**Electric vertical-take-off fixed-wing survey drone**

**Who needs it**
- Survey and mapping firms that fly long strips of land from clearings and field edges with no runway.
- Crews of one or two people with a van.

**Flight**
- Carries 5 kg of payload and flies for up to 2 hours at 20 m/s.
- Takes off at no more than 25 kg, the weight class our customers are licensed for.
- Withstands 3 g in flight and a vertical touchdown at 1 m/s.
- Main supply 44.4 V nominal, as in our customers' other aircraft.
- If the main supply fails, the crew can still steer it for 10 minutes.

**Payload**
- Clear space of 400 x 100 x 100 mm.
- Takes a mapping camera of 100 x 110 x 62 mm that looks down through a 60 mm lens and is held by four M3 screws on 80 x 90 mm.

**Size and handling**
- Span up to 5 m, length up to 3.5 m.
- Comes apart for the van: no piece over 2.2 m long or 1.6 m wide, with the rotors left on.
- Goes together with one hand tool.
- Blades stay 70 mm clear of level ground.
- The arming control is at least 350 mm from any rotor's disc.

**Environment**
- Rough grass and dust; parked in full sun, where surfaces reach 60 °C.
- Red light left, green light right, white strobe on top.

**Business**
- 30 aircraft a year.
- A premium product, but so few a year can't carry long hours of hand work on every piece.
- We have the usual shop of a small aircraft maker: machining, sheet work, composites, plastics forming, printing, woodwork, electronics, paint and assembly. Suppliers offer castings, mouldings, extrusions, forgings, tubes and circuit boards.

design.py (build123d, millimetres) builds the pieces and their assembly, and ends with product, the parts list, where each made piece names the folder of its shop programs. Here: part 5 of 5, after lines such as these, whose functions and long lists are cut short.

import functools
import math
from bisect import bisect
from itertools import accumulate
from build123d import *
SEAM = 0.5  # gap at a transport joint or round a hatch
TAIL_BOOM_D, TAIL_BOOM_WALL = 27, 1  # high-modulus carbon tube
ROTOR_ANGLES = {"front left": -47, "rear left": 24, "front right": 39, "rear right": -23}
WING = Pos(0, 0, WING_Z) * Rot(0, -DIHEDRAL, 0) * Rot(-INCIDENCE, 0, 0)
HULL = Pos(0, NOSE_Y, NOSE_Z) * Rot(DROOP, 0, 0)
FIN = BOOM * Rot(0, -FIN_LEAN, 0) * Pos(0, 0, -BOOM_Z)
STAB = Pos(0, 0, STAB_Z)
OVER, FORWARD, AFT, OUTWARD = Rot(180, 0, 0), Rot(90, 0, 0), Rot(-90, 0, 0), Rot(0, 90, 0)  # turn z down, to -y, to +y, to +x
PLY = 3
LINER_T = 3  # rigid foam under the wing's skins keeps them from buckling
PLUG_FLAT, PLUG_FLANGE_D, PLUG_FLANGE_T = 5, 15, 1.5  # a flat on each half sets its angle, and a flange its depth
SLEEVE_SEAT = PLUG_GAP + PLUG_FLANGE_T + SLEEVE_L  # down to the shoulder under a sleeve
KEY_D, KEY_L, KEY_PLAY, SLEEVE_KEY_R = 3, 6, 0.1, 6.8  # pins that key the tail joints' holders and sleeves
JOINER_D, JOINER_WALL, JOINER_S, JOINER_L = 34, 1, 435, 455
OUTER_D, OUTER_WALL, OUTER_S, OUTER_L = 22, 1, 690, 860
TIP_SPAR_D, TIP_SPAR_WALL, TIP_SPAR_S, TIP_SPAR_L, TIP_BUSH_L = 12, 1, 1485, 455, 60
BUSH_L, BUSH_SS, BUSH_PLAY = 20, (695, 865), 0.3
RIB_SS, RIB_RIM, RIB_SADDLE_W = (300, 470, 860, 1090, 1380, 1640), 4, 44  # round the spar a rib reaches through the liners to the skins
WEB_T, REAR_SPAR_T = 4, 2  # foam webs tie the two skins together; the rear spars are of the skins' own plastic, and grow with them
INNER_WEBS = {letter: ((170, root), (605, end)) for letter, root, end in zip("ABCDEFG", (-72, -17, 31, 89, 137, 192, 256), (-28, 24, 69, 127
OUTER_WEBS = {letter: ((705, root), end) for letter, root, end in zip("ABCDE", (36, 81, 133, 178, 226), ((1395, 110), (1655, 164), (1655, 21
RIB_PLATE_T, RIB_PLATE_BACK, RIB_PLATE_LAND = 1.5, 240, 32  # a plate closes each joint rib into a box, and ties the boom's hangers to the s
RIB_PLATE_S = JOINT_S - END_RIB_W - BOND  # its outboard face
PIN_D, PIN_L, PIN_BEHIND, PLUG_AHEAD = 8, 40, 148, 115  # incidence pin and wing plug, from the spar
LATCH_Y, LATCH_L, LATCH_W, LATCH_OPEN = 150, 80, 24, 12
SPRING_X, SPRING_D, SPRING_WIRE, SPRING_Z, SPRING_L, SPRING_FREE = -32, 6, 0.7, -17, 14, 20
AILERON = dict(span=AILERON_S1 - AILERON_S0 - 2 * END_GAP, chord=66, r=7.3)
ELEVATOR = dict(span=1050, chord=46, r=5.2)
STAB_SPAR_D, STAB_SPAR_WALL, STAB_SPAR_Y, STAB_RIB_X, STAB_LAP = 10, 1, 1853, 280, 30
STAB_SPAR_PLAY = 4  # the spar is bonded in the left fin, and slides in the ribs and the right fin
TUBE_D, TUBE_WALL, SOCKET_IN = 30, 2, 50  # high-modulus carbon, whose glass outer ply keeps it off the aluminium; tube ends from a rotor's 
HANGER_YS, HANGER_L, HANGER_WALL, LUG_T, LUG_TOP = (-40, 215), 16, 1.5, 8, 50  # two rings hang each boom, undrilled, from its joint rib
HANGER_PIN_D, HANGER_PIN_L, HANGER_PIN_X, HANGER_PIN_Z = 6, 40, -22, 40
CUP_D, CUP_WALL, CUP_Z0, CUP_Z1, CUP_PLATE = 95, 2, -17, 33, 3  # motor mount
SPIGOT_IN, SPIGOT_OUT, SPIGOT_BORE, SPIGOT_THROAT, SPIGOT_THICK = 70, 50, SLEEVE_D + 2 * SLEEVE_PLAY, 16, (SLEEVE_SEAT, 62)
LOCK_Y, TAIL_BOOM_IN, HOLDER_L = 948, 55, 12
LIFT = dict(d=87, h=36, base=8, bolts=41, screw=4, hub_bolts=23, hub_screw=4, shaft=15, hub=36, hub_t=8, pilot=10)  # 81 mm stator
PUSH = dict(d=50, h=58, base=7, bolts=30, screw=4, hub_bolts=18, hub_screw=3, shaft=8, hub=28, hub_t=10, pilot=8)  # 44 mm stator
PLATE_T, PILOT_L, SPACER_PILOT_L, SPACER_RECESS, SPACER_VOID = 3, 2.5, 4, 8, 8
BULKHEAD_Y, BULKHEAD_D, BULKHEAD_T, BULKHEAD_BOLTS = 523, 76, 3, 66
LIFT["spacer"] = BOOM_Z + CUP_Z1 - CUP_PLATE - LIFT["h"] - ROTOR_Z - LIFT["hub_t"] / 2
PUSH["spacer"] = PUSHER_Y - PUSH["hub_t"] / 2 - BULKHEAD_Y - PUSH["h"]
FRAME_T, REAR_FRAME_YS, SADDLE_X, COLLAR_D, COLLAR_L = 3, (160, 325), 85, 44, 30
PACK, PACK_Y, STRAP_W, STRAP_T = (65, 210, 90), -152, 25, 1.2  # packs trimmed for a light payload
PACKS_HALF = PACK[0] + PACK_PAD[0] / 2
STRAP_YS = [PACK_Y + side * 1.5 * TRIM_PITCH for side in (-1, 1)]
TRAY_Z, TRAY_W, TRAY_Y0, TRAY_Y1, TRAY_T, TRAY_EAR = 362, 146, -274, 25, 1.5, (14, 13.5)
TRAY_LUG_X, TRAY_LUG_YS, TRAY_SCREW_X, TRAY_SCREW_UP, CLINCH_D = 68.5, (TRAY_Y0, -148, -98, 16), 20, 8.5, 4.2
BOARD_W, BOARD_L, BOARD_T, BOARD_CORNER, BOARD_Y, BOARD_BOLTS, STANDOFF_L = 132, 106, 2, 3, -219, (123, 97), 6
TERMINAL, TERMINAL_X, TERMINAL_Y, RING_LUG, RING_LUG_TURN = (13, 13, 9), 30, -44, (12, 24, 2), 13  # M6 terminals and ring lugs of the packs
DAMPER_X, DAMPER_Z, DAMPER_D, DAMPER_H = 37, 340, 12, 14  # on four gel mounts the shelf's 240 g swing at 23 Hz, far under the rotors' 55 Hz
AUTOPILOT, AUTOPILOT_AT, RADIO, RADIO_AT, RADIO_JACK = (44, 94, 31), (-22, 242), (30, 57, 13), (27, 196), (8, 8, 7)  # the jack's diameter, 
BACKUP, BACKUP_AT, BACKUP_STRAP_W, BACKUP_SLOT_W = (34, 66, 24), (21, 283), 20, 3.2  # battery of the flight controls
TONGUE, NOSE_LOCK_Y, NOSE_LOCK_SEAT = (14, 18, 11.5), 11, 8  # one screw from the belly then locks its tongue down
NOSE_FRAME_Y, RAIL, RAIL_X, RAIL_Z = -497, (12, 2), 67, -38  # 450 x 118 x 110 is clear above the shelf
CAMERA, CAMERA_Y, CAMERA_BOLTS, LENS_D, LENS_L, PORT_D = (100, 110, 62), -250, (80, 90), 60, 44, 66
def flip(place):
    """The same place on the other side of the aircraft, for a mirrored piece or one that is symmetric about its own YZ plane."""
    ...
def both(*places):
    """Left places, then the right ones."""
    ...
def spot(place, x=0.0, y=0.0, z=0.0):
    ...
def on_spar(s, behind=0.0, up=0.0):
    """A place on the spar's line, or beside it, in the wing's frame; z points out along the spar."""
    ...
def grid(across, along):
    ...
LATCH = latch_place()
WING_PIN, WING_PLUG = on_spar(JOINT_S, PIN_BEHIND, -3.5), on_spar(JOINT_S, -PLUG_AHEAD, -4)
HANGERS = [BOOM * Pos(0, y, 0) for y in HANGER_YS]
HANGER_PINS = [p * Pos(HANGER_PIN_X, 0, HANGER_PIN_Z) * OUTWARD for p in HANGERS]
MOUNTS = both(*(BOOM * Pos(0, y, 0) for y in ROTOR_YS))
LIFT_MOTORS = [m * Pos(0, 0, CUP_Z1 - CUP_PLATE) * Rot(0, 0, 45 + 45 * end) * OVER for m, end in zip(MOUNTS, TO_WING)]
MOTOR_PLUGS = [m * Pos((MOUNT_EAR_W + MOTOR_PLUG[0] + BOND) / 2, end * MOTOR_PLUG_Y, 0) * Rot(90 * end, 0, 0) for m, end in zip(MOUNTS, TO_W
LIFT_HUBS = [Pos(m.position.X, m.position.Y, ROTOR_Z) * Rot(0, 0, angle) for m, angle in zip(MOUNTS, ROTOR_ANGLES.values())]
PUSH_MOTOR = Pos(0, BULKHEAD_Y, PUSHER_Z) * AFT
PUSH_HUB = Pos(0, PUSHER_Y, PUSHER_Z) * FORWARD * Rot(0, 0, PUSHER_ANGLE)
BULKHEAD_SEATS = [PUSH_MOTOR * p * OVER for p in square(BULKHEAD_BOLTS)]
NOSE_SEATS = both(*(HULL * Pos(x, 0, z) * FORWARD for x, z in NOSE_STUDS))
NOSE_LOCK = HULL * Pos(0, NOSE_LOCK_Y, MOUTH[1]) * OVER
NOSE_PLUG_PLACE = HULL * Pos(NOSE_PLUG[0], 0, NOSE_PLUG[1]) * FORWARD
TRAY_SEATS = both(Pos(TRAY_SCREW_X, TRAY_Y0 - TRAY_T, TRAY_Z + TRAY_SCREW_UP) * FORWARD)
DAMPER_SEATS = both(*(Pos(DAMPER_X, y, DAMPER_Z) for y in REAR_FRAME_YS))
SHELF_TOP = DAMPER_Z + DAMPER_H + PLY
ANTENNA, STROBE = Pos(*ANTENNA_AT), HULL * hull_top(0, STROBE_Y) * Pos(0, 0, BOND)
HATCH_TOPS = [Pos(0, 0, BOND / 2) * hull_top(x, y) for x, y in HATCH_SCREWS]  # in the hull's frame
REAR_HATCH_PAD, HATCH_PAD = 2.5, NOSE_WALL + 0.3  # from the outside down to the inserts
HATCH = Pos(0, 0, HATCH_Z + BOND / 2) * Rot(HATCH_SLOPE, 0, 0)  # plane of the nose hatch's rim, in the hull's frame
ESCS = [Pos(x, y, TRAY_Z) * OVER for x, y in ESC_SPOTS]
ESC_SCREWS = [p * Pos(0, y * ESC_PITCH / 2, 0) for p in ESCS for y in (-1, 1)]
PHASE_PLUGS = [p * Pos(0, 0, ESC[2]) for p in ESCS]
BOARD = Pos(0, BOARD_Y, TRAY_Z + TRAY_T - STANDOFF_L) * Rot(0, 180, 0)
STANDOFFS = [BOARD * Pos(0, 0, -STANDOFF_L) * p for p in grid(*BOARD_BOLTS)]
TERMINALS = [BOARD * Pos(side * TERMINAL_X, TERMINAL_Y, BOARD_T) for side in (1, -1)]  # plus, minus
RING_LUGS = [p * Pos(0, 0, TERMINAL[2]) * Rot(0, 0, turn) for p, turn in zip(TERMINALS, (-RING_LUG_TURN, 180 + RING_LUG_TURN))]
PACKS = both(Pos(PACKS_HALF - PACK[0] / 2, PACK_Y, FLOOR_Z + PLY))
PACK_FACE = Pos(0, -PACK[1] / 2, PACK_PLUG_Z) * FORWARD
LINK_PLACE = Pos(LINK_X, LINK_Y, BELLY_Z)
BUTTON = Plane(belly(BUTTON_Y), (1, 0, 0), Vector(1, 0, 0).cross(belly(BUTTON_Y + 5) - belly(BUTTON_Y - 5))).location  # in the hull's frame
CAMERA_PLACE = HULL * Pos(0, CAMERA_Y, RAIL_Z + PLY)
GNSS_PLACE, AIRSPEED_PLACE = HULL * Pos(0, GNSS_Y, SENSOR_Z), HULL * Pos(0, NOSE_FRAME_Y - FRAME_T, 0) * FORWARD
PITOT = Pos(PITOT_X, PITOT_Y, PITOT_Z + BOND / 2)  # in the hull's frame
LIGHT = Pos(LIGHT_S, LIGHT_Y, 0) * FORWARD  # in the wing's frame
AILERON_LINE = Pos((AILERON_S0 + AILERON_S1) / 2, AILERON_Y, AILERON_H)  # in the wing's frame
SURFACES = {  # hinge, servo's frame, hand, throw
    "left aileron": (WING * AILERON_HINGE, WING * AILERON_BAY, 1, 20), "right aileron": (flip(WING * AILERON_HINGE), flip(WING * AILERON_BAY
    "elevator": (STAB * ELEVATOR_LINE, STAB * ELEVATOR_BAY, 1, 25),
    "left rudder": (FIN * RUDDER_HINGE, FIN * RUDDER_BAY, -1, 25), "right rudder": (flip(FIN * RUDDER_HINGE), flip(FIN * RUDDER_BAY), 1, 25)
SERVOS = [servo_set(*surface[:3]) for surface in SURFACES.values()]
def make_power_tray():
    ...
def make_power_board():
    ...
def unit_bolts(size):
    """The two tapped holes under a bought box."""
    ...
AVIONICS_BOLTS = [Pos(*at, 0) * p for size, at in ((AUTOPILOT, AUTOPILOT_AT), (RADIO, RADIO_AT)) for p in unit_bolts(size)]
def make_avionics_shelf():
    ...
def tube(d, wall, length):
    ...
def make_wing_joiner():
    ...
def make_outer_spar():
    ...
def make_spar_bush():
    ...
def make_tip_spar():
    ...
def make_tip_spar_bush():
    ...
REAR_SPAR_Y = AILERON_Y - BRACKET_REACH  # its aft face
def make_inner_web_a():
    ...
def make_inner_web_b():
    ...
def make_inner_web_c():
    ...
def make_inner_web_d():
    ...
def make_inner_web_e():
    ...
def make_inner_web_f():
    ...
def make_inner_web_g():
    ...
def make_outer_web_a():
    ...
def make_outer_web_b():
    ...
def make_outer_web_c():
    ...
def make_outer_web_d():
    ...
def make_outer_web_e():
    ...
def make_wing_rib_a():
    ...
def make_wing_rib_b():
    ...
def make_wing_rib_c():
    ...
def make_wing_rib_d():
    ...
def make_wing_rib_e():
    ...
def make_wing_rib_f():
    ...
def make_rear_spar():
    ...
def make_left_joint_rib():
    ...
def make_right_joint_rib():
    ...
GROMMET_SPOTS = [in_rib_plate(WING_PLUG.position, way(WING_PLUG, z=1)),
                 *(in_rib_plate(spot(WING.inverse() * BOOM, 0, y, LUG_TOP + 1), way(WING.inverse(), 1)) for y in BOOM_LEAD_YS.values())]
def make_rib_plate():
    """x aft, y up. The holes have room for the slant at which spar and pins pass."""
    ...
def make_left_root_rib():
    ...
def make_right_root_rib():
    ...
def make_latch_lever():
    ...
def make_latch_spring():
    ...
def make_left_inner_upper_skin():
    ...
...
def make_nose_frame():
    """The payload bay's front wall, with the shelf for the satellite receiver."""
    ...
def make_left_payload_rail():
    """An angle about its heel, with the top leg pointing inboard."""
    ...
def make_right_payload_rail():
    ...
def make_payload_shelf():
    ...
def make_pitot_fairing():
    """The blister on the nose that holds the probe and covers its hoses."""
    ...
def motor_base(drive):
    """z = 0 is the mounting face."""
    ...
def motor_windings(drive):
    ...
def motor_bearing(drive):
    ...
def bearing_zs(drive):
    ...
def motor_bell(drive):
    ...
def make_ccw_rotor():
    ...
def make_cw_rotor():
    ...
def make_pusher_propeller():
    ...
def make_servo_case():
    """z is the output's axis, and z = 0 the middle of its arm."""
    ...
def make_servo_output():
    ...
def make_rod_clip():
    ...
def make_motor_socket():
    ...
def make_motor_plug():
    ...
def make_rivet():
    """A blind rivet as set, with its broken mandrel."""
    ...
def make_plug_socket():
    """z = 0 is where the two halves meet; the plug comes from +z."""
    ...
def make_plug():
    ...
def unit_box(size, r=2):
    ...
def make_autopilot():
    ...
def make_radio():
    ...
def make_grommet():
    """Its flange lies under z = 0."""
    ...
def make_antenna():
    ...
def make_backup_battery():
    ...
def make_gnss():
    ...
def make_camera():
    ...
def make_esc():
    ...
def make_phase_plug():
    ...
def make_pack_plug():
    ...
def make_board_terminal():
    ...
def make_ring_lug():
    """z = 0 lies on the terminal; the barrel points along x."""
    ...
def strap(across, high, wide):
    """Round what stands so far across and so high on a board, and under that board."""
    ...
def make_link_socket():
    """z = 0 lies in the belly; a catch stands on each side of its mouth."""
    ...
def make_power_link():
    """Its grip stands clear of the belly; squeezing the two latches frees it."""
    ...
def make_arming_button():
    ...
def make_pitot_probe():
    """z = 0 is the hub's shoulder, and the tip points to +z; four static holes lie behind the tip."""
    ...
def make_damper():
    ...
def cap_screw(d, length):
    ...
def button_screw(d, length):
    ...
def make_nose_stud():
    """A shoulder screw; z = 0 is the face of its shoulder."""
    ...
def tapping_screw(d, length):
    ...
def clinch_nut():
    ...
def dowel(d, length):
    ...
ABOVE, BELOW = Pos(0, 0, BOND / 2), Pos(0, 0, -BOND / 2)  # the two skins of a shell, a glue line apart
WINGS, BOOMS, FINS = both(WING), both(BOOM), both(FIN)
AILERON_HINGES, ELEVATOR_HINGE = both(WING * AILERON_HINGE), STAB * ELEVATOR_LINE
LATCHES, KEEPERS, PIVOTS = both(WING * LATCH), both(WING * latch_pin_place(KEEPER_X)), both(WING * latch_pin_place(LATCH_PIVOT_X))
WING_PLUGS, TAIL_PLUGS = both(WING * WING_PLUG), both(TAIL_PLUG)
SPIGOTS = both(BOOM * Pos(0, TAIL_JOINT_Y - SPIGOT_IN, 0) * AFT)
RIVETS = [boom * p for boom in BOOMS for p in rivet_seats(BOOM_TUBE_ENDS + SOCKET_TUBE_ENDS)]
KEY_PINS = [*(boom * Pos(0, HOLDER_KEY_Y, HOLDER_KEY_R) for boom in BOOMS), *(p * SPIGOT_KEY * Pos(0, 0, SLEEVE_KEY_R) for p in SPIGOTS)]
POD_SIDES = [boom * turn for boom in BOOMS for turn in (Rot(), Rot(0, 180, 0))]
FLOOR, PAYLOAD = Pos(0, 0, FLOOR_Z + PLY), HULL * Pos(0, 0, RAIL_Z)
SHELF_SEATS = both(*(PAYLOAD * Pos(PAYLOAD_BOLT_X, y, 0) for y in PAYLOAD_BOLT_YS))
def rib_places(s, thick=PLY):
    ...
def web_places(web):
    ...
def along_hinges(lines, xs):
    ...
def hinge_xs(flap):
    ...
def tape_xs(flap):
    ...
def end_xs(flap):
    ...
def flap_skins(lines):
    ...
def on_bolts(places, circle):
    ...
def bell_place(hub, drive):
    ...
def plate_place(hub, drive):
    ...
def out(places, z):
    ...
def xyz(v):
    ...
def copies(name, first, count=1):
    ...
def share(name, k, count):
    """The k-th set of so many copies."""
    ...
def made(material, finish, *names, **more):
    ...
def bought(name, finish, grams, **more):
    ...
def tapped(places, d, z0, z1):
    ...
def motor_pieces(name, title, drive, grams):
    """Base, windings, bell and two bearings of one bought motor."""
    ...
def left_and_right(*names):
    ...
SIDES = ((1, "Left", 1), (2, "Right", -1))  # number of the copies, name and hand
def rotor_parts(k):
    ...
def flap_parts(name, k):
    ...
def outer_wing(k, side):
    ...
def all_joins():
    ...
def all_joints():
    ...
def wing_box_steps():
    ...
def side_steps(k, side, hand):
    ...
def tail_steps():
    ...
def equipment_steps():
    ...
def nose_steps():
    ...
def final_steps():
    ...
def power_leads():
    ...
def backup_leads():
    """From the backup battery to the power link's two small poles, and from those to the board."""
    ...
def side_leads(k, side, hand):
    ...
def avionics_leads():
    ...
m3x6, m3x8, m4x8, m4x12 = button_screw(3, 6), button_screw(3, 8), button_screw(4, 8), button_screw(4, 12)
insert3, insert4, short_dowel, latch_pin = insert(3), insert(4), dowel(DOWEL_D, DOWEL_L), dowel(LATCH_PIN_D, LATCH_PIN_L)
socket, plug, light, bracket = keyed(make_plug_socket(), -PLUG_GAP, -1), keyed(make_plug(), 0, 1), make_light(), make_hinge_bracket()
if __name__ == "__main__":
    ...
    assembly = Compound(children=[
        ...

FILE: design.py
        *[p * PACK_FACE * make_pack_plug() for p in PACKS],  # Pack plug
        *[FLOOR * Pos(0, y, 0) * strap(2 * PACKS_HALF, PACK[2], STRAP_W) for y in STRAP_YS],  # Battery strap
        LINK_PLACE * make_link_socket(),  # Link socket-1
        LINK_PLACE * make_power_link(),  # Power link-1
        HULL * BUTTON * make_arming_button(),  # Arming button-1
        Pos(0, 0, TRAY_Z) * make_power_tray(),  # Power tray-1
        *[p * insert3 for p in TRAY_SEATS],  # Tray insert
        *[p * m3x6 for p in out(TRAY_SEATS, TRAY_T)],  # Tray screw

        *[p * tube(CLINCH_D, 0.6, STANDOFF_L) for p in STANDOFFS],  # Standoff
        BOARD * make_power_board(),  # Power board-1
        *[p * m3x6 for p in out(STANDOFFS, STANDOFF_L + BOARD_T)],  # Board screw
        *[p * make_board_terminal() for p in TERMINALS],  # Board terminal
        *[p * make_ring_lug() for p in RING_LUGS],  # Ring lug
        *[p * button_screw(6, 8) for p in out(RING_LUGS, RING_LUG[2])],  # Terminal screw
        *[p * make_esc() for p in ESCS],  # Motor controller
        *[p * make_phase_plug() for p in PHASE_PLUGS],  # Phase plug
        *[p * OVER * clinch_nut() for p in out(ESC_SCREWS, -TRAY_T)],  # Clinch nut
        *[p * m3x6 for p in out(ESC_SCREWS, 2)],  # Controller screw
        *[p * insert3 for p in DAMPER_SEATS],  # Damper insert
        *[p * make_damper() for p in DAMPER_SEATS],  # Damper
        *[p * m3x6 for p in out(DAMPER_SEATS, DAMPER_H + PLY)],  # Damper screw
        Pos(0, 0, SHELF_TOP - PLY) * make_avionics_shelf(),  # Avionics shelf-1
        Pos(*AUTOPILOT_AT, SHELF_TOP) * make_autopilot(),  # Autopilot-1
        Pos(*RADIO_AT, SHELF_TOP) * make_radio(),  # Radio-1
        ANTENNA * make_antenna(),  # Antenna-1
        Pos(*BACKUP_AT, SHELF_TOP) * make_backup_battery(),  # Backup battery-1
        Pos(*BACKUP_AT, SHELF_TOP) * strap(BACKUP[0], BACKUP[2], BACKUP_STRAP_W),  # Backup strap-1
        *[p * OVER * m3x8 for p in out(AVIONICS_BOLTS, SHELF_TOP - PLY)],  # Avionics screw
        PUSH_MOTOR * Pos(0, 0, -BULKHEAD_T) * make_pusher_bulkhead(),  # Pusher bulkhead-1
        *[p * insert3 for p in BULKHEAD_SEATS],  # Bulkhead insert
        *[p * m3x8 for p in out(BULKHEAD_SEATS, BULKHEAD_T)],  # Bulkhead screw
        PUSH_MOTOR * motor_base(PUSH),  # Pusher motor base-1
        PUSH_MOTOR * motor_windings(PUSH),  # Pusher motor windings-1
        *[PUSH_MOTOR * Pos(0, 0, z) * motor_bearing(PUSH) for z in bearing_zs(PUSH)],  # Pusher motor bearing
        bell_place(PUSH_HUB, PUSH) * motor_bell(PUSH),  # Pusher motor bell-1
        *[p * m4x8 for p in out(on_bolts([PUSH_MOTOR * OVER], PUSH["bolts"]), BULKHEAD_T)],  # Pusher motor screw
        PUSH_HUB * Pos(0, 0, PUSH["hub_t"] / 2) * make_pusher_spacer(),  # Pusher spacer-1
        PUSH_HUB * make_pusher_propeller(),  # Pusher propeller-1
        plate_place(PUSH_HUB, PUSH) * make_pusher_plate(),  # Pusher plate-1
        *[p * cap_screw(3, 35) for p in out(on_bolts([plate_place(PUSH_HUB, PUSH)], PUSH["hub_bolts"]), PLATE_T)],  # Pusher screw
        WINGS[0] * ABOVE * make_left_inner_upper_skin(),  # Left inner upper skin-1
        WINGS[0] * BELOW * make_left_inner_lower_skin(),  # Left inner lower skin-1
        WINGS[1] * ABOVE * make_right_inner_upper_skin(),  # Right inner upper skin-1
        WINGS[1] * BELOW * make_right_inner_lower_skin(),  # Right inner lower skin-1
        WINGS[0] * wing_liner(False, 1),  # Left inner upper liner-1
        WINGS[0] * wing_liner(False, -1),  # Left inner lower liner-1
        WINGS[1] * right_liner(False, 1),  # Right inner upper liner-1
        WINGS[1] * right_liner(False, -1),  # Right inner lower liner-1
        *[p * make_wing_rib_a() for p in rib_places(RIB_SS[0])],  # Wing rib A
        *[p * make_wing_rib_b() for p in rib_places(RIB_SS[1])],  # Wing rib B
        *[p * make_inner_web_a() for p in web_places(INNER_WEBS["A"])],  # Inner web A
        *[p * make_inner_web_b() for p in web_places(INNER_WEBS["B"])],  # Inner web B
        *[p * make_inner_web_c() for p in web_places(INNER_WEBS["C"])],  # Inner web C
        *[p * make_inner_web_d() for p in web_places(INNER_WEBS["D"])],  # Inner web D
        *[p * make_inner_web_e() for p in web_places(INNER_WEBS["E"])],  # Inner web E
        *[p * make_inner_web_f() for p in web_places(INNER_WEBS["F"])],  # Inner web F
        *[p * make_inner_web_g() for p in web_places(INNER_WEBS["G"])],  # Inner web G
        WINGS[0] * make_left_inner_tape(),  # Left inner tape-1
        WINGS[1] * make_right_inner_tape(),  # Right inner tape-1
        WINGS[0] * make_left_joint_rib(),  # Left joint rib-1
        WINGS[1] * make_right_joint_rib(),  # Right joint rib-1
        *[p * make_rib_plate() for p in rib_places(RIB_PLATE_S, RIB_PLATE_T)],  # Rib plate
        *[p * make_grommet() for p in both(*(WING * Pos(RIB_PLATE_S - RIB_PLATE_T, *at) * OUTWARD for at in GROMMET_SPOTS))],  # Grommet
        *[p * socket for p in WING_PLUGS],  # Wing socket
        *[p * make_plug_sleeve() for p in out(WING_PLUGS + TAIL_PLUGS, -SLEEVE_SEAT)],  # Plug sleeve
        *[p * make_latch_lever() for p in (LATCHES[0], LATCHES[1] * Rot(0, 0, 180))],  # Latch lever
        *[p * make_latch_spring() for p in both(WING * LATCH * Pos(SPRING_X, 0, SPRING_Z))],  # Latch spring
        *[p * latch_pin for p in PIVOTS],  # Latch pin
        WINGS[0] * ABOVE * make_left_outer_upper_skin(),  # Left outer upper skin-1
        WINGS[0] * BELOW * make_left_outer_lower_skin(),  # Left outer lower skin-1
        WINGS[1] * ABOVE * make_right_outer_upper_skin(),  # Right outer upper skin-1
        WINGS[1] * BELOW * make_right_outer_lower_skin(),  # Right outer lower skin-1
        WINGS[0] * wing_liner(True, 1),  # Left outer upper liner-1
        WINGS[0] * wing_liner(True, -1),  # Left outer lower liner-1
        WINGS[1] * right_liner(True, 1),  # Right outer upper liner-1
        WINGS[1] * right_liner(True, -1),  # Right outer lower liner-1
        WINGS[0] * make_left_root_rib(),  # Left root rib-1
        WINGS[1] * make_right_root_rib(),  # Right root rib-1
        *[p * latch_pin for p in KEEPERS],  # Keeper pin
        *[p * dowel(PIN_D, PIN_L) for p in both(WING * WING_PIN * Pos(0, 0, -PIN_L / 2))],  # Incidence pin
        *[p * plug for p in WING_PLUGS],  # Wing plug
        *[p * make_wing_joiner() for p in both(WING * on_spar(JOINER_S))],  # Wing joiner
        *[p * make_outer_spar() for p in both(WING * on_spar(OUTER_S))],  # Outer spar
        *[p * make_spar_bush() for p in both(*(WING * on_spar(s) for s in BUSH_SS))],  # Spar bush
        *[p * make_tip_spar() for p in both(WING * on_spar(TIP_SPAR_S))],  # Tip spar
        *[p * make_tip_spar_bush() for p in both(WING * on_spar(TIP_SPAR_S))],  # Tip spar bush
        *[p * make_wing_rib_c() for p in rib_places(RIB_SS[2])],  # Wing rib C
        *[p * make_wing_rib_d() for p in rib_places(RIB_SS[3])],  # Wing rib D
        *[p * make_wing_rib_e() for p in rib_places(RIB_SS[4])],  # Wing rib E
        *[p * make_wing_rib_f() for p in rib_places(RIB_SS[5])],  # Wing rib F
        *[p * make_outer_web_a() for p in web_places(OUTER_WEBS["A"])],  # Outer web A
        *[p * make_outer_web_b() for p in web_places(OUTER_WEBS["B"])],  # Outer web B
        *[p * make_outer_web_c() for p in web_places(OUTER_WEBS["C"])],  # Outer web C
        *[p * make_outer_web_d() for p in web_places(OUTER_WEBS["D"])],  # Outer web D
        *[p * make_outer_web_e() for p in web_places(OUTER_WEBS["E"])],  # Outer web E
        WINGS[0] * make_left_outer_tape(),  # Left outer tape-1
        WINGS[1] * make_right_outer_tape(),  # Right outer tape-1
        *[p * FORWARD * make_rear_spar() for p in (WINGS[0] * Pos(0, REAR_SPAR_Y, 0), WINGS[1] * Pos(0, REAR_SPAR_Y - REAR_SPAR_T, 0) * Rot(0, 0, 180))],  # Rear spar
        WINGS[0] * make_left_wing_tip(),  # Left wing tip-1
        WINGS[1] * make_right_wing_tip(),  # Right wing tip-1
        WINGS[0] * make_left_light_housing(),  # Left light housing-1
        WINGS[1] * make_right_light_housing(),  # Right light housing-1
        WING * LIGHT * light,  # Left light-1
        flip(WING * LIGHT) * light,  # Right light-1
        WINGS[0] * make_left_servo_frame(),  # Left servo frame-1
        WINGS[1] * make_right_servo_frame(),  # Right servo frame-1
        *[p * make_aileron_skin() for p in flap_skins(AILERON_HINGES)],  # Aileron skin
        *[p * make_aileron_tape() for p in along_hinges(AILERON_HINGES, tape_xs(AILERON))],  # Aileron tape
        *[p * make_aileron_end_rib() for p in along_hinges(AILERON_HINGES, end_xs(AILERON))],  # Aileron end rib
        *[p * make_aileron_hinge_rib() for p in along_hinges(AILERON_HINGES, hinge_xs(AILERON))],  # Aileron hinge rib
        *[p * make_aileron_horn_rib() for p in AILERON_HINGES],  # Aileron horn rib
        *[p * make_aileron_wire() for p in AILERON_HINGES],  # Aileron wire
        *[p * bracket for p in along_hinges(both(WING * AILERON_LINE), hinge_xs(AILERON)) + along_hinges([ELEVATOR_HINGE], hinge_xs(ELEVATOR))],  # Hinge bracket
        *[servo["case"] * make_servo_case() for servo in SERVOS],  # Servo case
        *[servo["arm"] * make_servo_output() for servo in SERVOS],  # Servo arm
        *[servo["cover"] * make_servo_cover() for servo in SERVOS],  # Servo cover
        *[p * tapping_screw(2.2, 9.5) for servo in SERVOS for p in servo["screws"]],  # Servo screw
        *[servo["rod"] * make_pushrod() for servo in SERVOS],  # Pushrod
        *[p * make_rod_clip() for servo in SERVOS for p in servo["clips"]],  # Rod clip
        *[p * ABOVE * make_boom_upper_skin() for p in BOOMS],  # Boom upper skin
        *[p * BELOW * make_boom_lower_skin() for p in BOOMS],  # Boom lower skin
        *[p * make_boom_tube() for p in BOOMS],  # Boom tube
        *[p * make_tail_socket() for p in BOOMS],  # Tail socket
        BOOMS[0] * make_left_pylon(),  # Left pylon-1
        BOOMS[1] * make_right_pylon(),  # Right pylon-1
        *[p * Pos(0, HANGER_L / 2, 0) * FORWARD * make_boom_hanger() for p in both(*HANGERS)],  # Boom hanger
        *[p * dowel(HANGER_PIN_D, HANGER_PIN_L) for p in both(*HANGER_PINS)],  # Hanger pin
        *[p * make_front_motor_mount() for p in MOUNTS[::2]],  # Front motor mount
        *[p * make_rear_motor_mount() for p in MOUNTS[1::2]],  # Rear motor mount
        *[p * make_front_pod_rim() for p in POD_SIDES],  # Front pod rim
        *[p * make_rear_pod_rim() for p in POD_SIDES],  # Rear pod rim
        *[p * make_rivet() for p in RIVETS],  # Boom rivet
        *[p * make_motor_socket() for p in MOTOR_PLUGS],  # Motor socket
        *[p * make_motor_plug() for p in MOTOR_PLUGS],  # Motor plug
        *[p * motor_base(LIFT) for p in LIFT_MOTORS],  # Lift motor base
        *[p * motor_windings(LIFT) for p in LIFT_MOTORS],  # Lift motor windings
        *[p * Pos(0, 0, z) * motor_bearing(LIFT) for p in LIFT_MOTORS for z in bearing_zs(LIFT)],  # Lift motor bearing
        *[bell_place(p, LIFT) * motor_bell(LIFT) for p in LIFT_HUBS],  # Lift motor bell
        *[p * m4x8 for p in out(on_bolts(MOUNTS, LIFT["bolts"]), CUP_Z1)],  # Lift motor screw
        *[p * make_rotor_spacer() for p in out(LIFT_HUBS, LIFT["hub_t"] / 2)],  # Rotor spacer
        *[LIFT_HUBS[k] * make_cw_rotor() for k in (0, 3)],  # Clockwise rotor
        *[LIFT_HUBS[k] * make_ccw_rotor() for k in (1, 2)],  # Anticlockwise rotor
        *[plate_place(p, LIFT) * make_rotor_plate() for p in LIFT_HUBS],  # Rotor plate
        *[p * cap_screw(4, 60) for p in out(on_bolts([plate_place(hub, LIFT) for hub in LIFT_HUBS], LIFT["hub_bolts"]), PLATE_T)],  # Rotor screw
        *[p * make_socket_holder() for p in out(TAIL_PLUGS, PLUG_FLANGE_T)],  # Socket holder
        *[p * dowel(KEY_D, KEY_L) for p in KEY_PINS],  # Key pin
        *[p * plug for p in TAIL_PLUGS],  # Tail plug
        *[p * socket for p in TAIL_PLUGS],  # Spigot socket
        *[p * make_tail_spigot() for p in SPIGOTS],  # Tail spigot
        *[p * Pos(0, LOCK_Y, TUBE_D / 2) * m4x8 for p in BOOMS],  # Lock screw
        *[p * make_tail_boom() for p in out(SPIGOTS, SPIGOT_IN + SEAM)],  # Tail boom
        FINS[0] * make_left_fin_foot(),  # Left fin foot-1
        FINS[1] * make_right_fin_foot(),  # Right fin foot-1
        FINS[0] * make_left_fin(),  # Left fin-1
        FINS[1] * make_right_fin(),  # Right fin-1
        FINS[0] * make_left_rudder(),  # Left rudder-1
        FINS[1] * make_right_rudder(),  # Right rudder-1
        *[p * make_rudder_wire() for p in both(FIN * RUDDER_WIRE)],  # Rudder wire
        STAB * ABOVE * make_stabiliser_upper_skin(),  # Stabiliser upper skin-1
        STAB * BELOW * make_stabiliser_lower_skin(),  # Stabiliser lower skin-1
        STAB * make_stabiliser_tape(),  # Stabiliser tape-1
        STAB * Pos(STAB_SPAR_PLAY - STAB_SPAR_L / 2, STAB_SPAR_Y, 0) * OUTWARD * make_stabiliser_spar(),  # Stabiliser spar-1
        STAB * Pos(0, STAB_REAR_SPAR_Y, 0) * FORWARD * make_stabiliser_rear_spar(),  # Stabiliser rear spar-1
        *[STAB * Plane((x - PLY / 2, 0, 0), (0, 1, 0), (1, 0, 0)).location * make_stabiliser_rib() for x in (STAB_RIB_X, -STAB_RIB_X)],  # Stabiliser rib
        STAB * make_elevator_servo_frame(),  # Elevator servo frame-1
        *[p * make_elevator_skin() for p in flap_skins([ELEVATOR_HINGE])],  # Elevator skin
        *[p * make_elevator_tape() for p in along_hinges([ELEVATOR_HINGE], tape_xs(ELEVATOR))],  # Elevator tape
        *[p * make_elevator_end_rib() for p in along_hinges([ELEVATOR_HINGE], end_xs(ELEVATOR))],  # Elevator end rib
        *[p * make_elevator_hinge_rib() for p in along_hinges([ELEVATOR_HINGE], hinge_xs(ELEVATOR))],  # Elevator hinge rib
        ELEVATOR_HINGE * make_elevator_horn_rib(),  # Elevator horn rib-1
        ELEVATOR_HINGE * make_elevator_wire(),  # Elevator wire-1
        HULL * ABOVE * make_nose_upper_skin(),  # Nose upper skin-1
        HULL * BELOW * make_nose_lower_skin(),  # Nose lower skin-1
        HULL * make_left_nose_tape(),  # Left nose tape-1
        HULL * make_right_nose_tape(),  # Right nose tape-1
        HULL * HATCH * make_nose_hatch(),  # Nose hatch-1
        HULL * make_front_hatch_lip(),  # Front hatch lip-1
        HULL * make_rear_hatch_lip(),  # Rear hatch lip-1
        *[HULL * p * insert3 for p in out(HATCH_TOPS, -HATCH_PAD)],  # Nose hatch insert
        *[HULL * p * m3x6 for p in HATCH_TOPS],  # Nose hatch screw
        HULL * make_nose_ring(),  # Nose ring-1
        HULL * make_nose_frame(),  # Nose frame-1
        *[p * insert4 for p in (*NOSE_SEATS, NOSE_LOCK)],  # Nose insert
        *[p * make_nose_stud() for p in NOSE_SEATS],  # Nose stud
        NOSE_LOCK * Pos(0, 0, NOSE_LOCK_SEAT) * button_screw(4, 16),  # Nose screw-1
        NOSE_PLUG_PLACE * make_plug_socket(),  # Nose socket-1
        NOSE_PLUG_PLACE * make_plug(),  # Nose plug-1
        PAYLOAD * Pos(RAIL_X, 0, 0) * make_left_payload_rail(),  # Left payload rail-1
        PAYLOAD * Pos(-RAIL_X, 0, 0) * make_right_payload_rail(),  # Right payload rail-1
        PAYLOAD * make_payload_shelf(),  # Payload shelf-1
        *[p * OVER * clinch_nut() for p in out(SHELF_SEATS, -RAIL[1])],  # Rail nut
        *[p * m3x8 for p in out(SHELF_SEATS, PLY)],  # Shelf screw
        CAMERA_PLACE * make_camera(),  # Camera-1
        *[CAMERA_PLACE * p * OVER * m3x8 for p in out(grid(*CAMERA_BOLTS), -PLY)],  # Camera screw
        GNSS_PLACE * make_gnss(),  # Satellite receiver-1
        *[GNSS_PLACE * p * OVER * m3x8 for p in out(GNSS_BOLTS, -PLY)],  # Receiver screw
        AIRSPEED_PLACE * unit_box(AIRSPEED),  # Airspeed sensor-1
        *[AIRSPEED_PLACE * p * OVER * m3x8 for p in out(unit_bolts(AIRSPEED), -FRAME_T)],  # Sensor screw
        HULL * make_pitot_fairing(),  # Pitot fairing-1
        HULL * PITOT * FORWARD * make_pitot_probe(),  # Pitot probe-1
    ])

    ORANGE, ALLOY, STRONG_ALLOY, STAINLESS = "#f0702a paint", "aluminium 6061-T6", "aluminium 7075-T6", "stainless steel 304"
    CARBON = "#26282b plastic"
    SERVO, JOINT_PLUG = "digital wing servo 10 mm, 8.4 V, 1.5 N m, steel gears", "self-mating flanged plug and socket with a D-flat, 8 poles, 5 A"
    LINK_KEY = "latching anti-spark power link, 60 V, 180 A steady, 300 A peak, with two auxiliary poles of 10 A"
    product = {
        "name": "Electric VTOL fixed-wing drone",
        "yearly": 30,
        "pieces": {
            **made("PA12", ORANGE, "Hull front", "Hull rear", "Tail cone", "Rear hatch", "Rear leg", "Pitot fairing",
                   *left_and_right("leg", "wing tip", "light housing", "pylon", "fin foot", "fin", "rudder")),
            **made("PC-ABS", ORANGE, *left_and_right("inner upper skin", "inner lower skin", "outer upper skin", "outer lower skin"), "Aileron skin", "Elevator skin", "Boom upper skin",
                   "Boom lower skin", "Stabiliser upper skin", "Stabiliser lower skin", "Nose upper skin", "Nose lower skin", "Nose hatch"),
            **made("PA12", "black plastic", "Battery stop", "Spar bush", "Tip spar bush", "Socket holder", *left_and_right("joint rib", "root rib", "servo frame"),
                   "Elevator servo frame", "Servo cover", "Hinge bracket", *(f"{flap} {kind} rib" for flap in ("Aileron", "Elevator") for kind in ("end", "hinge", "horn")),
                   "Front hatch lip", "Rear hatch lip", "Nose ring", "Nose frame", "Front pod rim", "Rear pod rim"),
            **made("plywood", "plywood", "Battery floor", "Avionics shelf", "Payload shelf", *(f"Wing rib {letter}" for letter in "ABCDEF"), "Stabiliser rib"),
            **made("foam", "white foam", *(f"Inner web {letter}" for letter in INNER_WEBS), *(f"Outer web {letter}" for letter in OUTER_WEBS)),
            **made("PC-ABS", "black plastic", "Rear spar", "Stabiliser rear spar"),
            **made(ALLOY, "aluminium", "Carry-through spar", "Boom hanger", "Front motor mount", "Rear motor mount", "Tail spigot",
                   "Pusher bulkhead", *left_and_right("payload rail")),
            **made(STRONG_ALLOY, "aluminium", "Rib plate", "Leg yoke", "Rear leg core", *left_and_right("leg spring")), **made("rubber NR", "black rubber", "Plug sleeve"),
            **made(ALLOY, "black anodised aluminium", "Rotor spacer", "Rotor plate", "Pusher spacer", "Pusher plate"),
            **made(STRONG_ALLOY, "#b3221c anodised aluminium", "Latch lever"), **made("aluminium 5052-H32", "aluminium", "Power tray"), **made("FR4", "green plastic", "Power board"),
            **made(STAINLESS, "stainless steel", "Latch spring", "Aileron wire", "Elevator wire", "Rudder wire", "Pushrod"),  # the wires are drawn spring-hard
            # Stock carbon tubes; their supplier cuts and slots them
            **{name: bought(f"roll-wrapped carbon-fibre tube {d} x {d - 2 * wall}, {gpa} GPa along it", finish, grams, material="carbon fibre") for name, d, wall, gpa, finish, grams in (
                ("Boom tube", TUBE_D, TUBE_WALL, 200, CARBON, 318), ("Tail socket", TUBE_D, TUBE_WALL, 200, CARBON, 66), ("Tail boom", TAIL_BOOM_D, TAIL_BOOM_WALL, 200, ORANGE, 78),
                ("Wing joiner", JOINER_D, JOINER_WALL, 100, CARBON, 73), ("Outer spar", OUTER_D, OUTER_WALL, 200, CARBON, 91), ("Tip spar", TIP_SPAR_D, TIP_SPAR_WALL, 200, CARBON, 25),
                ("Stabiliser spar", STAB_SPAR_D, STAB_SPAR_WALL, 100, CARBON, 48))},
            **{name: bought(f"PMI foam sheet {LINER_T} mm, 32 kg/m3, laid in epoxy{face}", finish, grams, material="foam") for length, face, finish, grams in (
                ("inner", " under carbon cloth of 80 g/m2 at 45 degrees", "black foam", 67), ("outer", "", "white foam", 38))
               for name in left_and_right(f"{length} upper liner", f"{length} lower liner")},
            **motor_pieces("Lift motor", "brushless outrunner motor 8115, 140 KV, 44.4 V, 36 A steady, 2400 W peak", LIFT, (55, 205, 7, 156)),
            **motor_pieces("Pusher motor", "brushless outrunner motor 4430, 220 KV, 44.4 V, 2000 W", PUSH, (35, 205, 5, 150)),
            "Clockwise rotor": bought("carbon propeller 28 x 9.2 inch, clockwise", CARBON, 90),
            "Anticlockwise rotor": bought("carbon propeller 28 x 9.2 inch, anticlockwise", CARBON, 90),
            "Pusher propeller": bought("carbon propeller 19 x 10 inch", CARBON, 55),
            "Motor controller": bought("brushless motor controller 60 A steady, 80 A peak, 12 cells, with electric brake and phase socket", "black aluminium", 74),
            "Grommet": bought("flanged rubber cable bush for a 12 mm hole, 9 mm bore", "black rubber", 0.4),
            "Phase plug": bought("keyed, latching right-angle motor plug, 3 poles, 60 A", "yellow plastic", 8),
            "Battery": bought("lithium-ion battery pack 6S, semi-solid pouch cells, 22.2 V, 30 Ah, 150 A steady, 300 A peak, with protection board, fuse, thermistor, power and balance sockets",
                              "#2a3c6a plastic", 2700),
            "Pack plug": bought("keyed right-angle battery plug, 2 poles, 180 A steady, 300 A peak", "yellow plastic", 20),
            "Backup battery": bought("lithium-polymer battery pack 4S, 14.8 V, 0.85 Ah, 25 A, with protection board, thermistor and balance lead", "#2a3c6a plastic", 100),
            "Backup strap": bought("hook-and-loop battery strap 20 mm", "black fabric", 4, material="fabric"),
            "Pack pad": bought("self-adhesive foam pad 200 x 80 x 2", "black foam", 3, material="foam"),
            "Board terminal": bought("high-current board terminal M6, 16 pins, 250 A", "tinned brass", 11, threads=tapped([Pos()], 6, TERMINAL[2], 1)),
            "Ring lug": bought("tubular copper cable lug 16 mm2, M6", "tinned copper", 6),
            "Battery strap": bought("hook-and-loop battery strap 25 mm", "black fabric", 14, material="fabric"),
            "Link socket": bought(LINK_KEY, "yellow plastic", 18), "Power link": bought(LINK_KEY, "yellow plastic", 18),
            "Arming button": bought("lit arming push button 12 mm, 5 V", "black plastic", 6),
            "Autopilot": bought("autopilot with three inertial units, two barometers and two supply inputs, 5 V, 3 W", "#30343a plastic", 75, threads=tapped(unit_bolts(AUTOPILOT), 3, 0, 7)),
            "Radio": bought("telemetry radio 900 MHz, 5 V, 1 W, with antenna jack", "aluminium", 22, threads=tapped(unit_bolts(RADIO), 3, 0, 7)),
            "Antenna": bought("dipole antenna 900 MHz, 110 mm, with coaxial lead", "black plastic", 15),

            "Satellite receiver": bought("RTK satellite receiver with compass, 5 V", "black plastic", 50, threads=tapped(GNSS_BOLTS, 3, 0, 7)),
            "Airspeed sensor": bought("differential airspeed pressure sensor, 5 V", "black plastic", 10, threads=tapped(unit_bolts(AIRSPEED), 3, 0, 7)),
            "Pitot probe": bought("pitot-static probe 4 mm, with two hose nipples", "stainless steel", 8),
            "Camera": bought("mapping camera 61 MP with lens, 8 V, 6 W", "black plastic", 700, threads=tapped(grid(*CAMERA_BOLTS), 3, 0, 7)),
            "Damper": bought("silicone gel vibration mount 12 x 14, 1.2 N/mm, M3 male and female", "blue rubber", 3, threads=[
                *tapped([Pos()], 3, DAMPER_H, DAMPER_H - 4), {"male": True, "d": 3, "pitch": 0.5, "from": [0, 0, 0], "to": [0, 0, -5]}]),
            "Servo case": bought(SERVO, "black aluminium", 25), "Servo arm": bought(SERVO, "aluminium", 3),
            **{name: bought("keyed motor plug and socket, 3 poles, 60 A", "yellow plastic", 6) for name in ("Motor socket", "Motor plug")},
            "Boom rivet": bought("blind rivet 3.2 x 8, dome, stainless steel, grip 3 to 5", "stainless steel", 1, set=True),
            "Rod clip": bought("push-on retaining clip for a 2 mm rod", "blackened steel", 0.1),
            **{name: bought(f"glass-fibre tape {width} mm, 160 g/m2, laid in epoxy", "white fabric", grams, material="fabric") for width, grams, names in (
                (25, 4, left_and_right("inner tape")), (25, 9, [*left_and_right("outer tape"), "Stabiliser tape"]), (25, 6, left_and_right("nose tape")),
                (12, 1, ["Aileron tape", "Elevator tape"])) for name in names},
            **{name: bought(JOINT_PLUG, "black plastic", 4) for name in ("Wing socket", "Wing plug", "Spigot socket", "Tail plug")},
            **{name: bought("push-pull latching plug and socket, 8 poles, 5 A", "black plastic", 4) for name in ("Nose socket", "Nose plug")},
            "Nose stud": bought("shoulder screw 5 x 6, M4, 12.9", "blackened steel", 3.4, threads=[{"male": True, "d": 4, "pitch": 0.7, "from": [0, 0, 0], "to": [0, 0, -8]}]),
            "Left light": bought("LED navigation light, red, 5 V, 1 W", "#ff2010 plastic", 5), "Right light": bought("LED navigation light, green, 5 V, 1 W", "#18f018 plastic", 5),
            "Strobe": bought("LED anti-collision light, white, flashing, 5 V, 1 W", "#ffffff plastic", 5),
            **{name: {"bought": size} for size, names in {
                "ISO7380 M3x6": ("Rear hatch screw", "Nose hatch screw", "Tray screw", "Board screw", "Controller screw", "Damper screw"),
                "ISO7380 M3x8": ("Avionics screw", "Bulkhead screw", "Camera screw", "Receiver screw", "Sensor screw", "Shelf screw"),
                "ISO7380 M4x8": ("Lift motor screw", "Pusher motor screw", "Lock screw"), "ISO7380 M4x12": ("Foot screw", "Leg screw"),
                "ISO7380 M4x16": ("Nose screw",), "ISO7380 M6x8": ("Terminal screw",),
                "ISO4762 M3x35": ("Pusher screw",), "ISO4762 M4x60": ("Rotor screw",), "TAPPING 2.2x9.5": ("Servo screw",),
                "ISO7380 M3x12": ("Stop screw",), "ISO10511 M3": ("Stop nut",),
                "INSERT M3x5": ("Rear hatch insert", "Nose hatch insert", "Tray insert", "Damper insert", "Bulkhead insert"), "INSERT M4x8": ("Foot insert", "Nose insert"),
                "ISO2338 6x40": ("Hanger pin",), "ISO2338 3x6": ("Key pin",), "STANDOFF M3x6": ("Standoff",), "CLINCH M3": ("Clinch nut", "Rail nut"),
                "ISO2338 4x12": ("Hull dowel",), "ISO2338 4x30": ("Latch pin", "Keeper pin"), "ISO2338 8x40": ("Incidence pin",)}.items() for name in names}},
        "bodies": {
            "frame": ["Hull front-1"],
            **{f"{name} rotor": [f"Lift motor bell-{k}", *rotor_parts(k)] for k, name in enumerate(ROTOR_ANGLES, 1)},
            "pusher": ["Pusher motor bell-1", "Pusher spacer-1", "Pusher propeller-1", "Pusher plate-1", *copies("Pusher screw", 1, 4)],
            **{f"{side.lower()} wing": outer_wing(k, side) for k, side, _ in SIDES}, **{f"{side.lower()} latch": [f"Latch lever-{k}"] for k, side, _ in SIDES},
            **{f"{side.lower()} aileron": flap_parts("Aileron", k) for k, side, _ in SIDES}, "elevator": flap_parts("Elevator", 1),
            **{f"{side.lower()} rudder": [f"{side} rudder-1"] for _, side, _ in SIDES},
            **{f"{name} servo": [f"Servo arm-{k}"] for k, name in enumerate(SURFACES, 1)},
            **{f"{name} rod": [f"Pushrod-{k}", *share("Rod clip", k, 2)] for k, name in enumerate(SURFACES, 1)}},
        "joins": all_joins(),  # every machine screw has a nylon locking patch
        "joints": all_joints(),
        "loops": [{"between": [f"{name} rod", name], "at": xyz(servo["horn_eye"]), "axis": xyz(servo["side"])} for name, servo in zip(SURFACES, SERVOS)],
        "stops": [stop for k, side, _ in SIDES for stop in (
            {"joint": f"{side.lower()} latch", "at": 0, "between": [f"Latch lever-{k}", f"Keeper pin-{k}"]},
            {"joint": f"{side.lower()} latch", "at": LATCH_OPEN, "between": [f"Latch lever-{k}", f"{side} joint rib-1"]},
            {"joint": f"{side.lower()} wing", "at": 0, "between": [f"{side} root rib-1", f"{side} joint rib-1"]})],
        "springs": [{"copy": f"Latch spring-{k}", "from": ["frame", xyz(spot(LATCHES[k - 1], hand * SPRING_X, 0, SPRING_Z))],
                     "to": [f"{side.lower()} latch", xyz(spot(LATCHES[k - 1], hand * SPRING_X, 0, SPRING_Z + SPRING_L))]} for k, side, hand in SIDES],
        "drives": [
            *({"joint": f"{name} rotor", "by": [f"Lift motor windings-{k}", f"Lift motor bell-{k}"], "rated": 2.4, "peak": 4.2, "speed": 27900} for k, name in enumerate(ROTOR_ANGLES, 1)),
            {"joint": "pusher", "by": ["Pusher motor windings-1", "Pusher motor bell-1"], "rated": 1.5, "peak": 2.4, "speed": 42000},
            *({"joint": f"{name} servo", "by": [f"Servo case-{k}", f"Servo arm-{k}"], "rated": 0.5, "peak": 1.5, "speed": 400} for k, name in enumerate(SURFACES, 1))],
        "tools": [{"on": "Payload shelf-1", "at": xyz(CAMERA_PLACE.position), "payload_kg": 5}],
        "balances": True,
        # 44.4 V, 70 A in hover (90 A with the full payload), 150 A in transition on spent packs, 260 A with all five motors at their peak: two packs in series (150 A steady,
        # 300 A peak), by 16 mm2 leads through the power link (180 A steady; the hard stop: pulled, it cuts all five drives) to the board's two M6 terminals and its shunt.
        # Each of the five motors: a 60 A controller, with a twin supply lead and a signal lead from the board and a three-phase lead to the windings, plugged at the controller
        # and at each lift motor; it senses the rotor's position from the windings and brakes electrically, so there are no encoders and no brakes.
        # 14.8 V, 8 A at the most: the backup battery, by the power link's auxiliary poles and a 10 A fuse. Two diodes let all converters draw from it or from the packs,
        # so that with the packs dead or the motors' bus shorted the aircraft can be steered for over 20 minutes of glide. The autopilot reads its voltage.
        # 8 V, three converters of 5 A: left aileron and rudder; right aileron and rudder; elevator and camera. Each servo (2 A at its peak) and the camera has its own fuse
        # and pin, through the wing, tail and nose leads and their plugs.
        # 5 V, 5 A, from a fourth converter: the autopilot, and by a fuse each both lights (wing leads) and the strobe. All four converters run down to 9 V.
        # 5 V, 2 A, from a module on the elevator's 8 V: the autopilot's second supply input.
        # From either 5 V, by two diodes and a fuse each: the radio, and receiver, airspeed sensor and button (nose lead). A coaxial lead joins radio and antenna.
        # The autopilot's lead carries all signals to the board's plugs. The motors stay dead until the button under the nose has been pressed and the operator, standing clear,
        # arms them by radio; he stops them the same way before he goes near the link.
        "cables": [*power_leads(), *backup_leads(), *(cable for side in SIDES for cable in side_leads(*side)), *avionics_leads()],
        "order": [*wing_box_steps(), *(step for side in SIDES for step in side_steps(*side)), *tail_steps(), *equipment_steps(), *nose_steps(), *final_steps()],
        "show": [
            {"light": True, "seconds": 0.5},
            {"move": {f"{name} servo": surface[3] for name, surface in SURFACES.items()}, "seconds": 0.6},
            {"move": {f"{name} servo": -surface[3] for name, surface in SURFACES.items()}, "seconds": 0.8},
            {"move": {**{f"{name} servo": 0 for name in SURFACES}, **{f"{name} rotor": 1080 for name in ROTOR_ANGLES}}, "seconds": 1.6, "steady": True},
            {"move": {**{f"{name} rotor": 2160 for name in ROTOR_ANGLES}, "pusher": 1080, "elevator servo": -12}, "seconds": 1.4, "steady": True},
            {"move": {"pusher": 2520, "elevator servo": 0, "left aileron servo": 12, "right aileron servo": -12, "left rudder servo": 10, "right rudder servo": 10}, "seconds": 1.4, "steady": True}],
        "spec": {"size": [4500, None, None], "grams": 20700, "volts": 44.4, "run_hours": 2},
    }
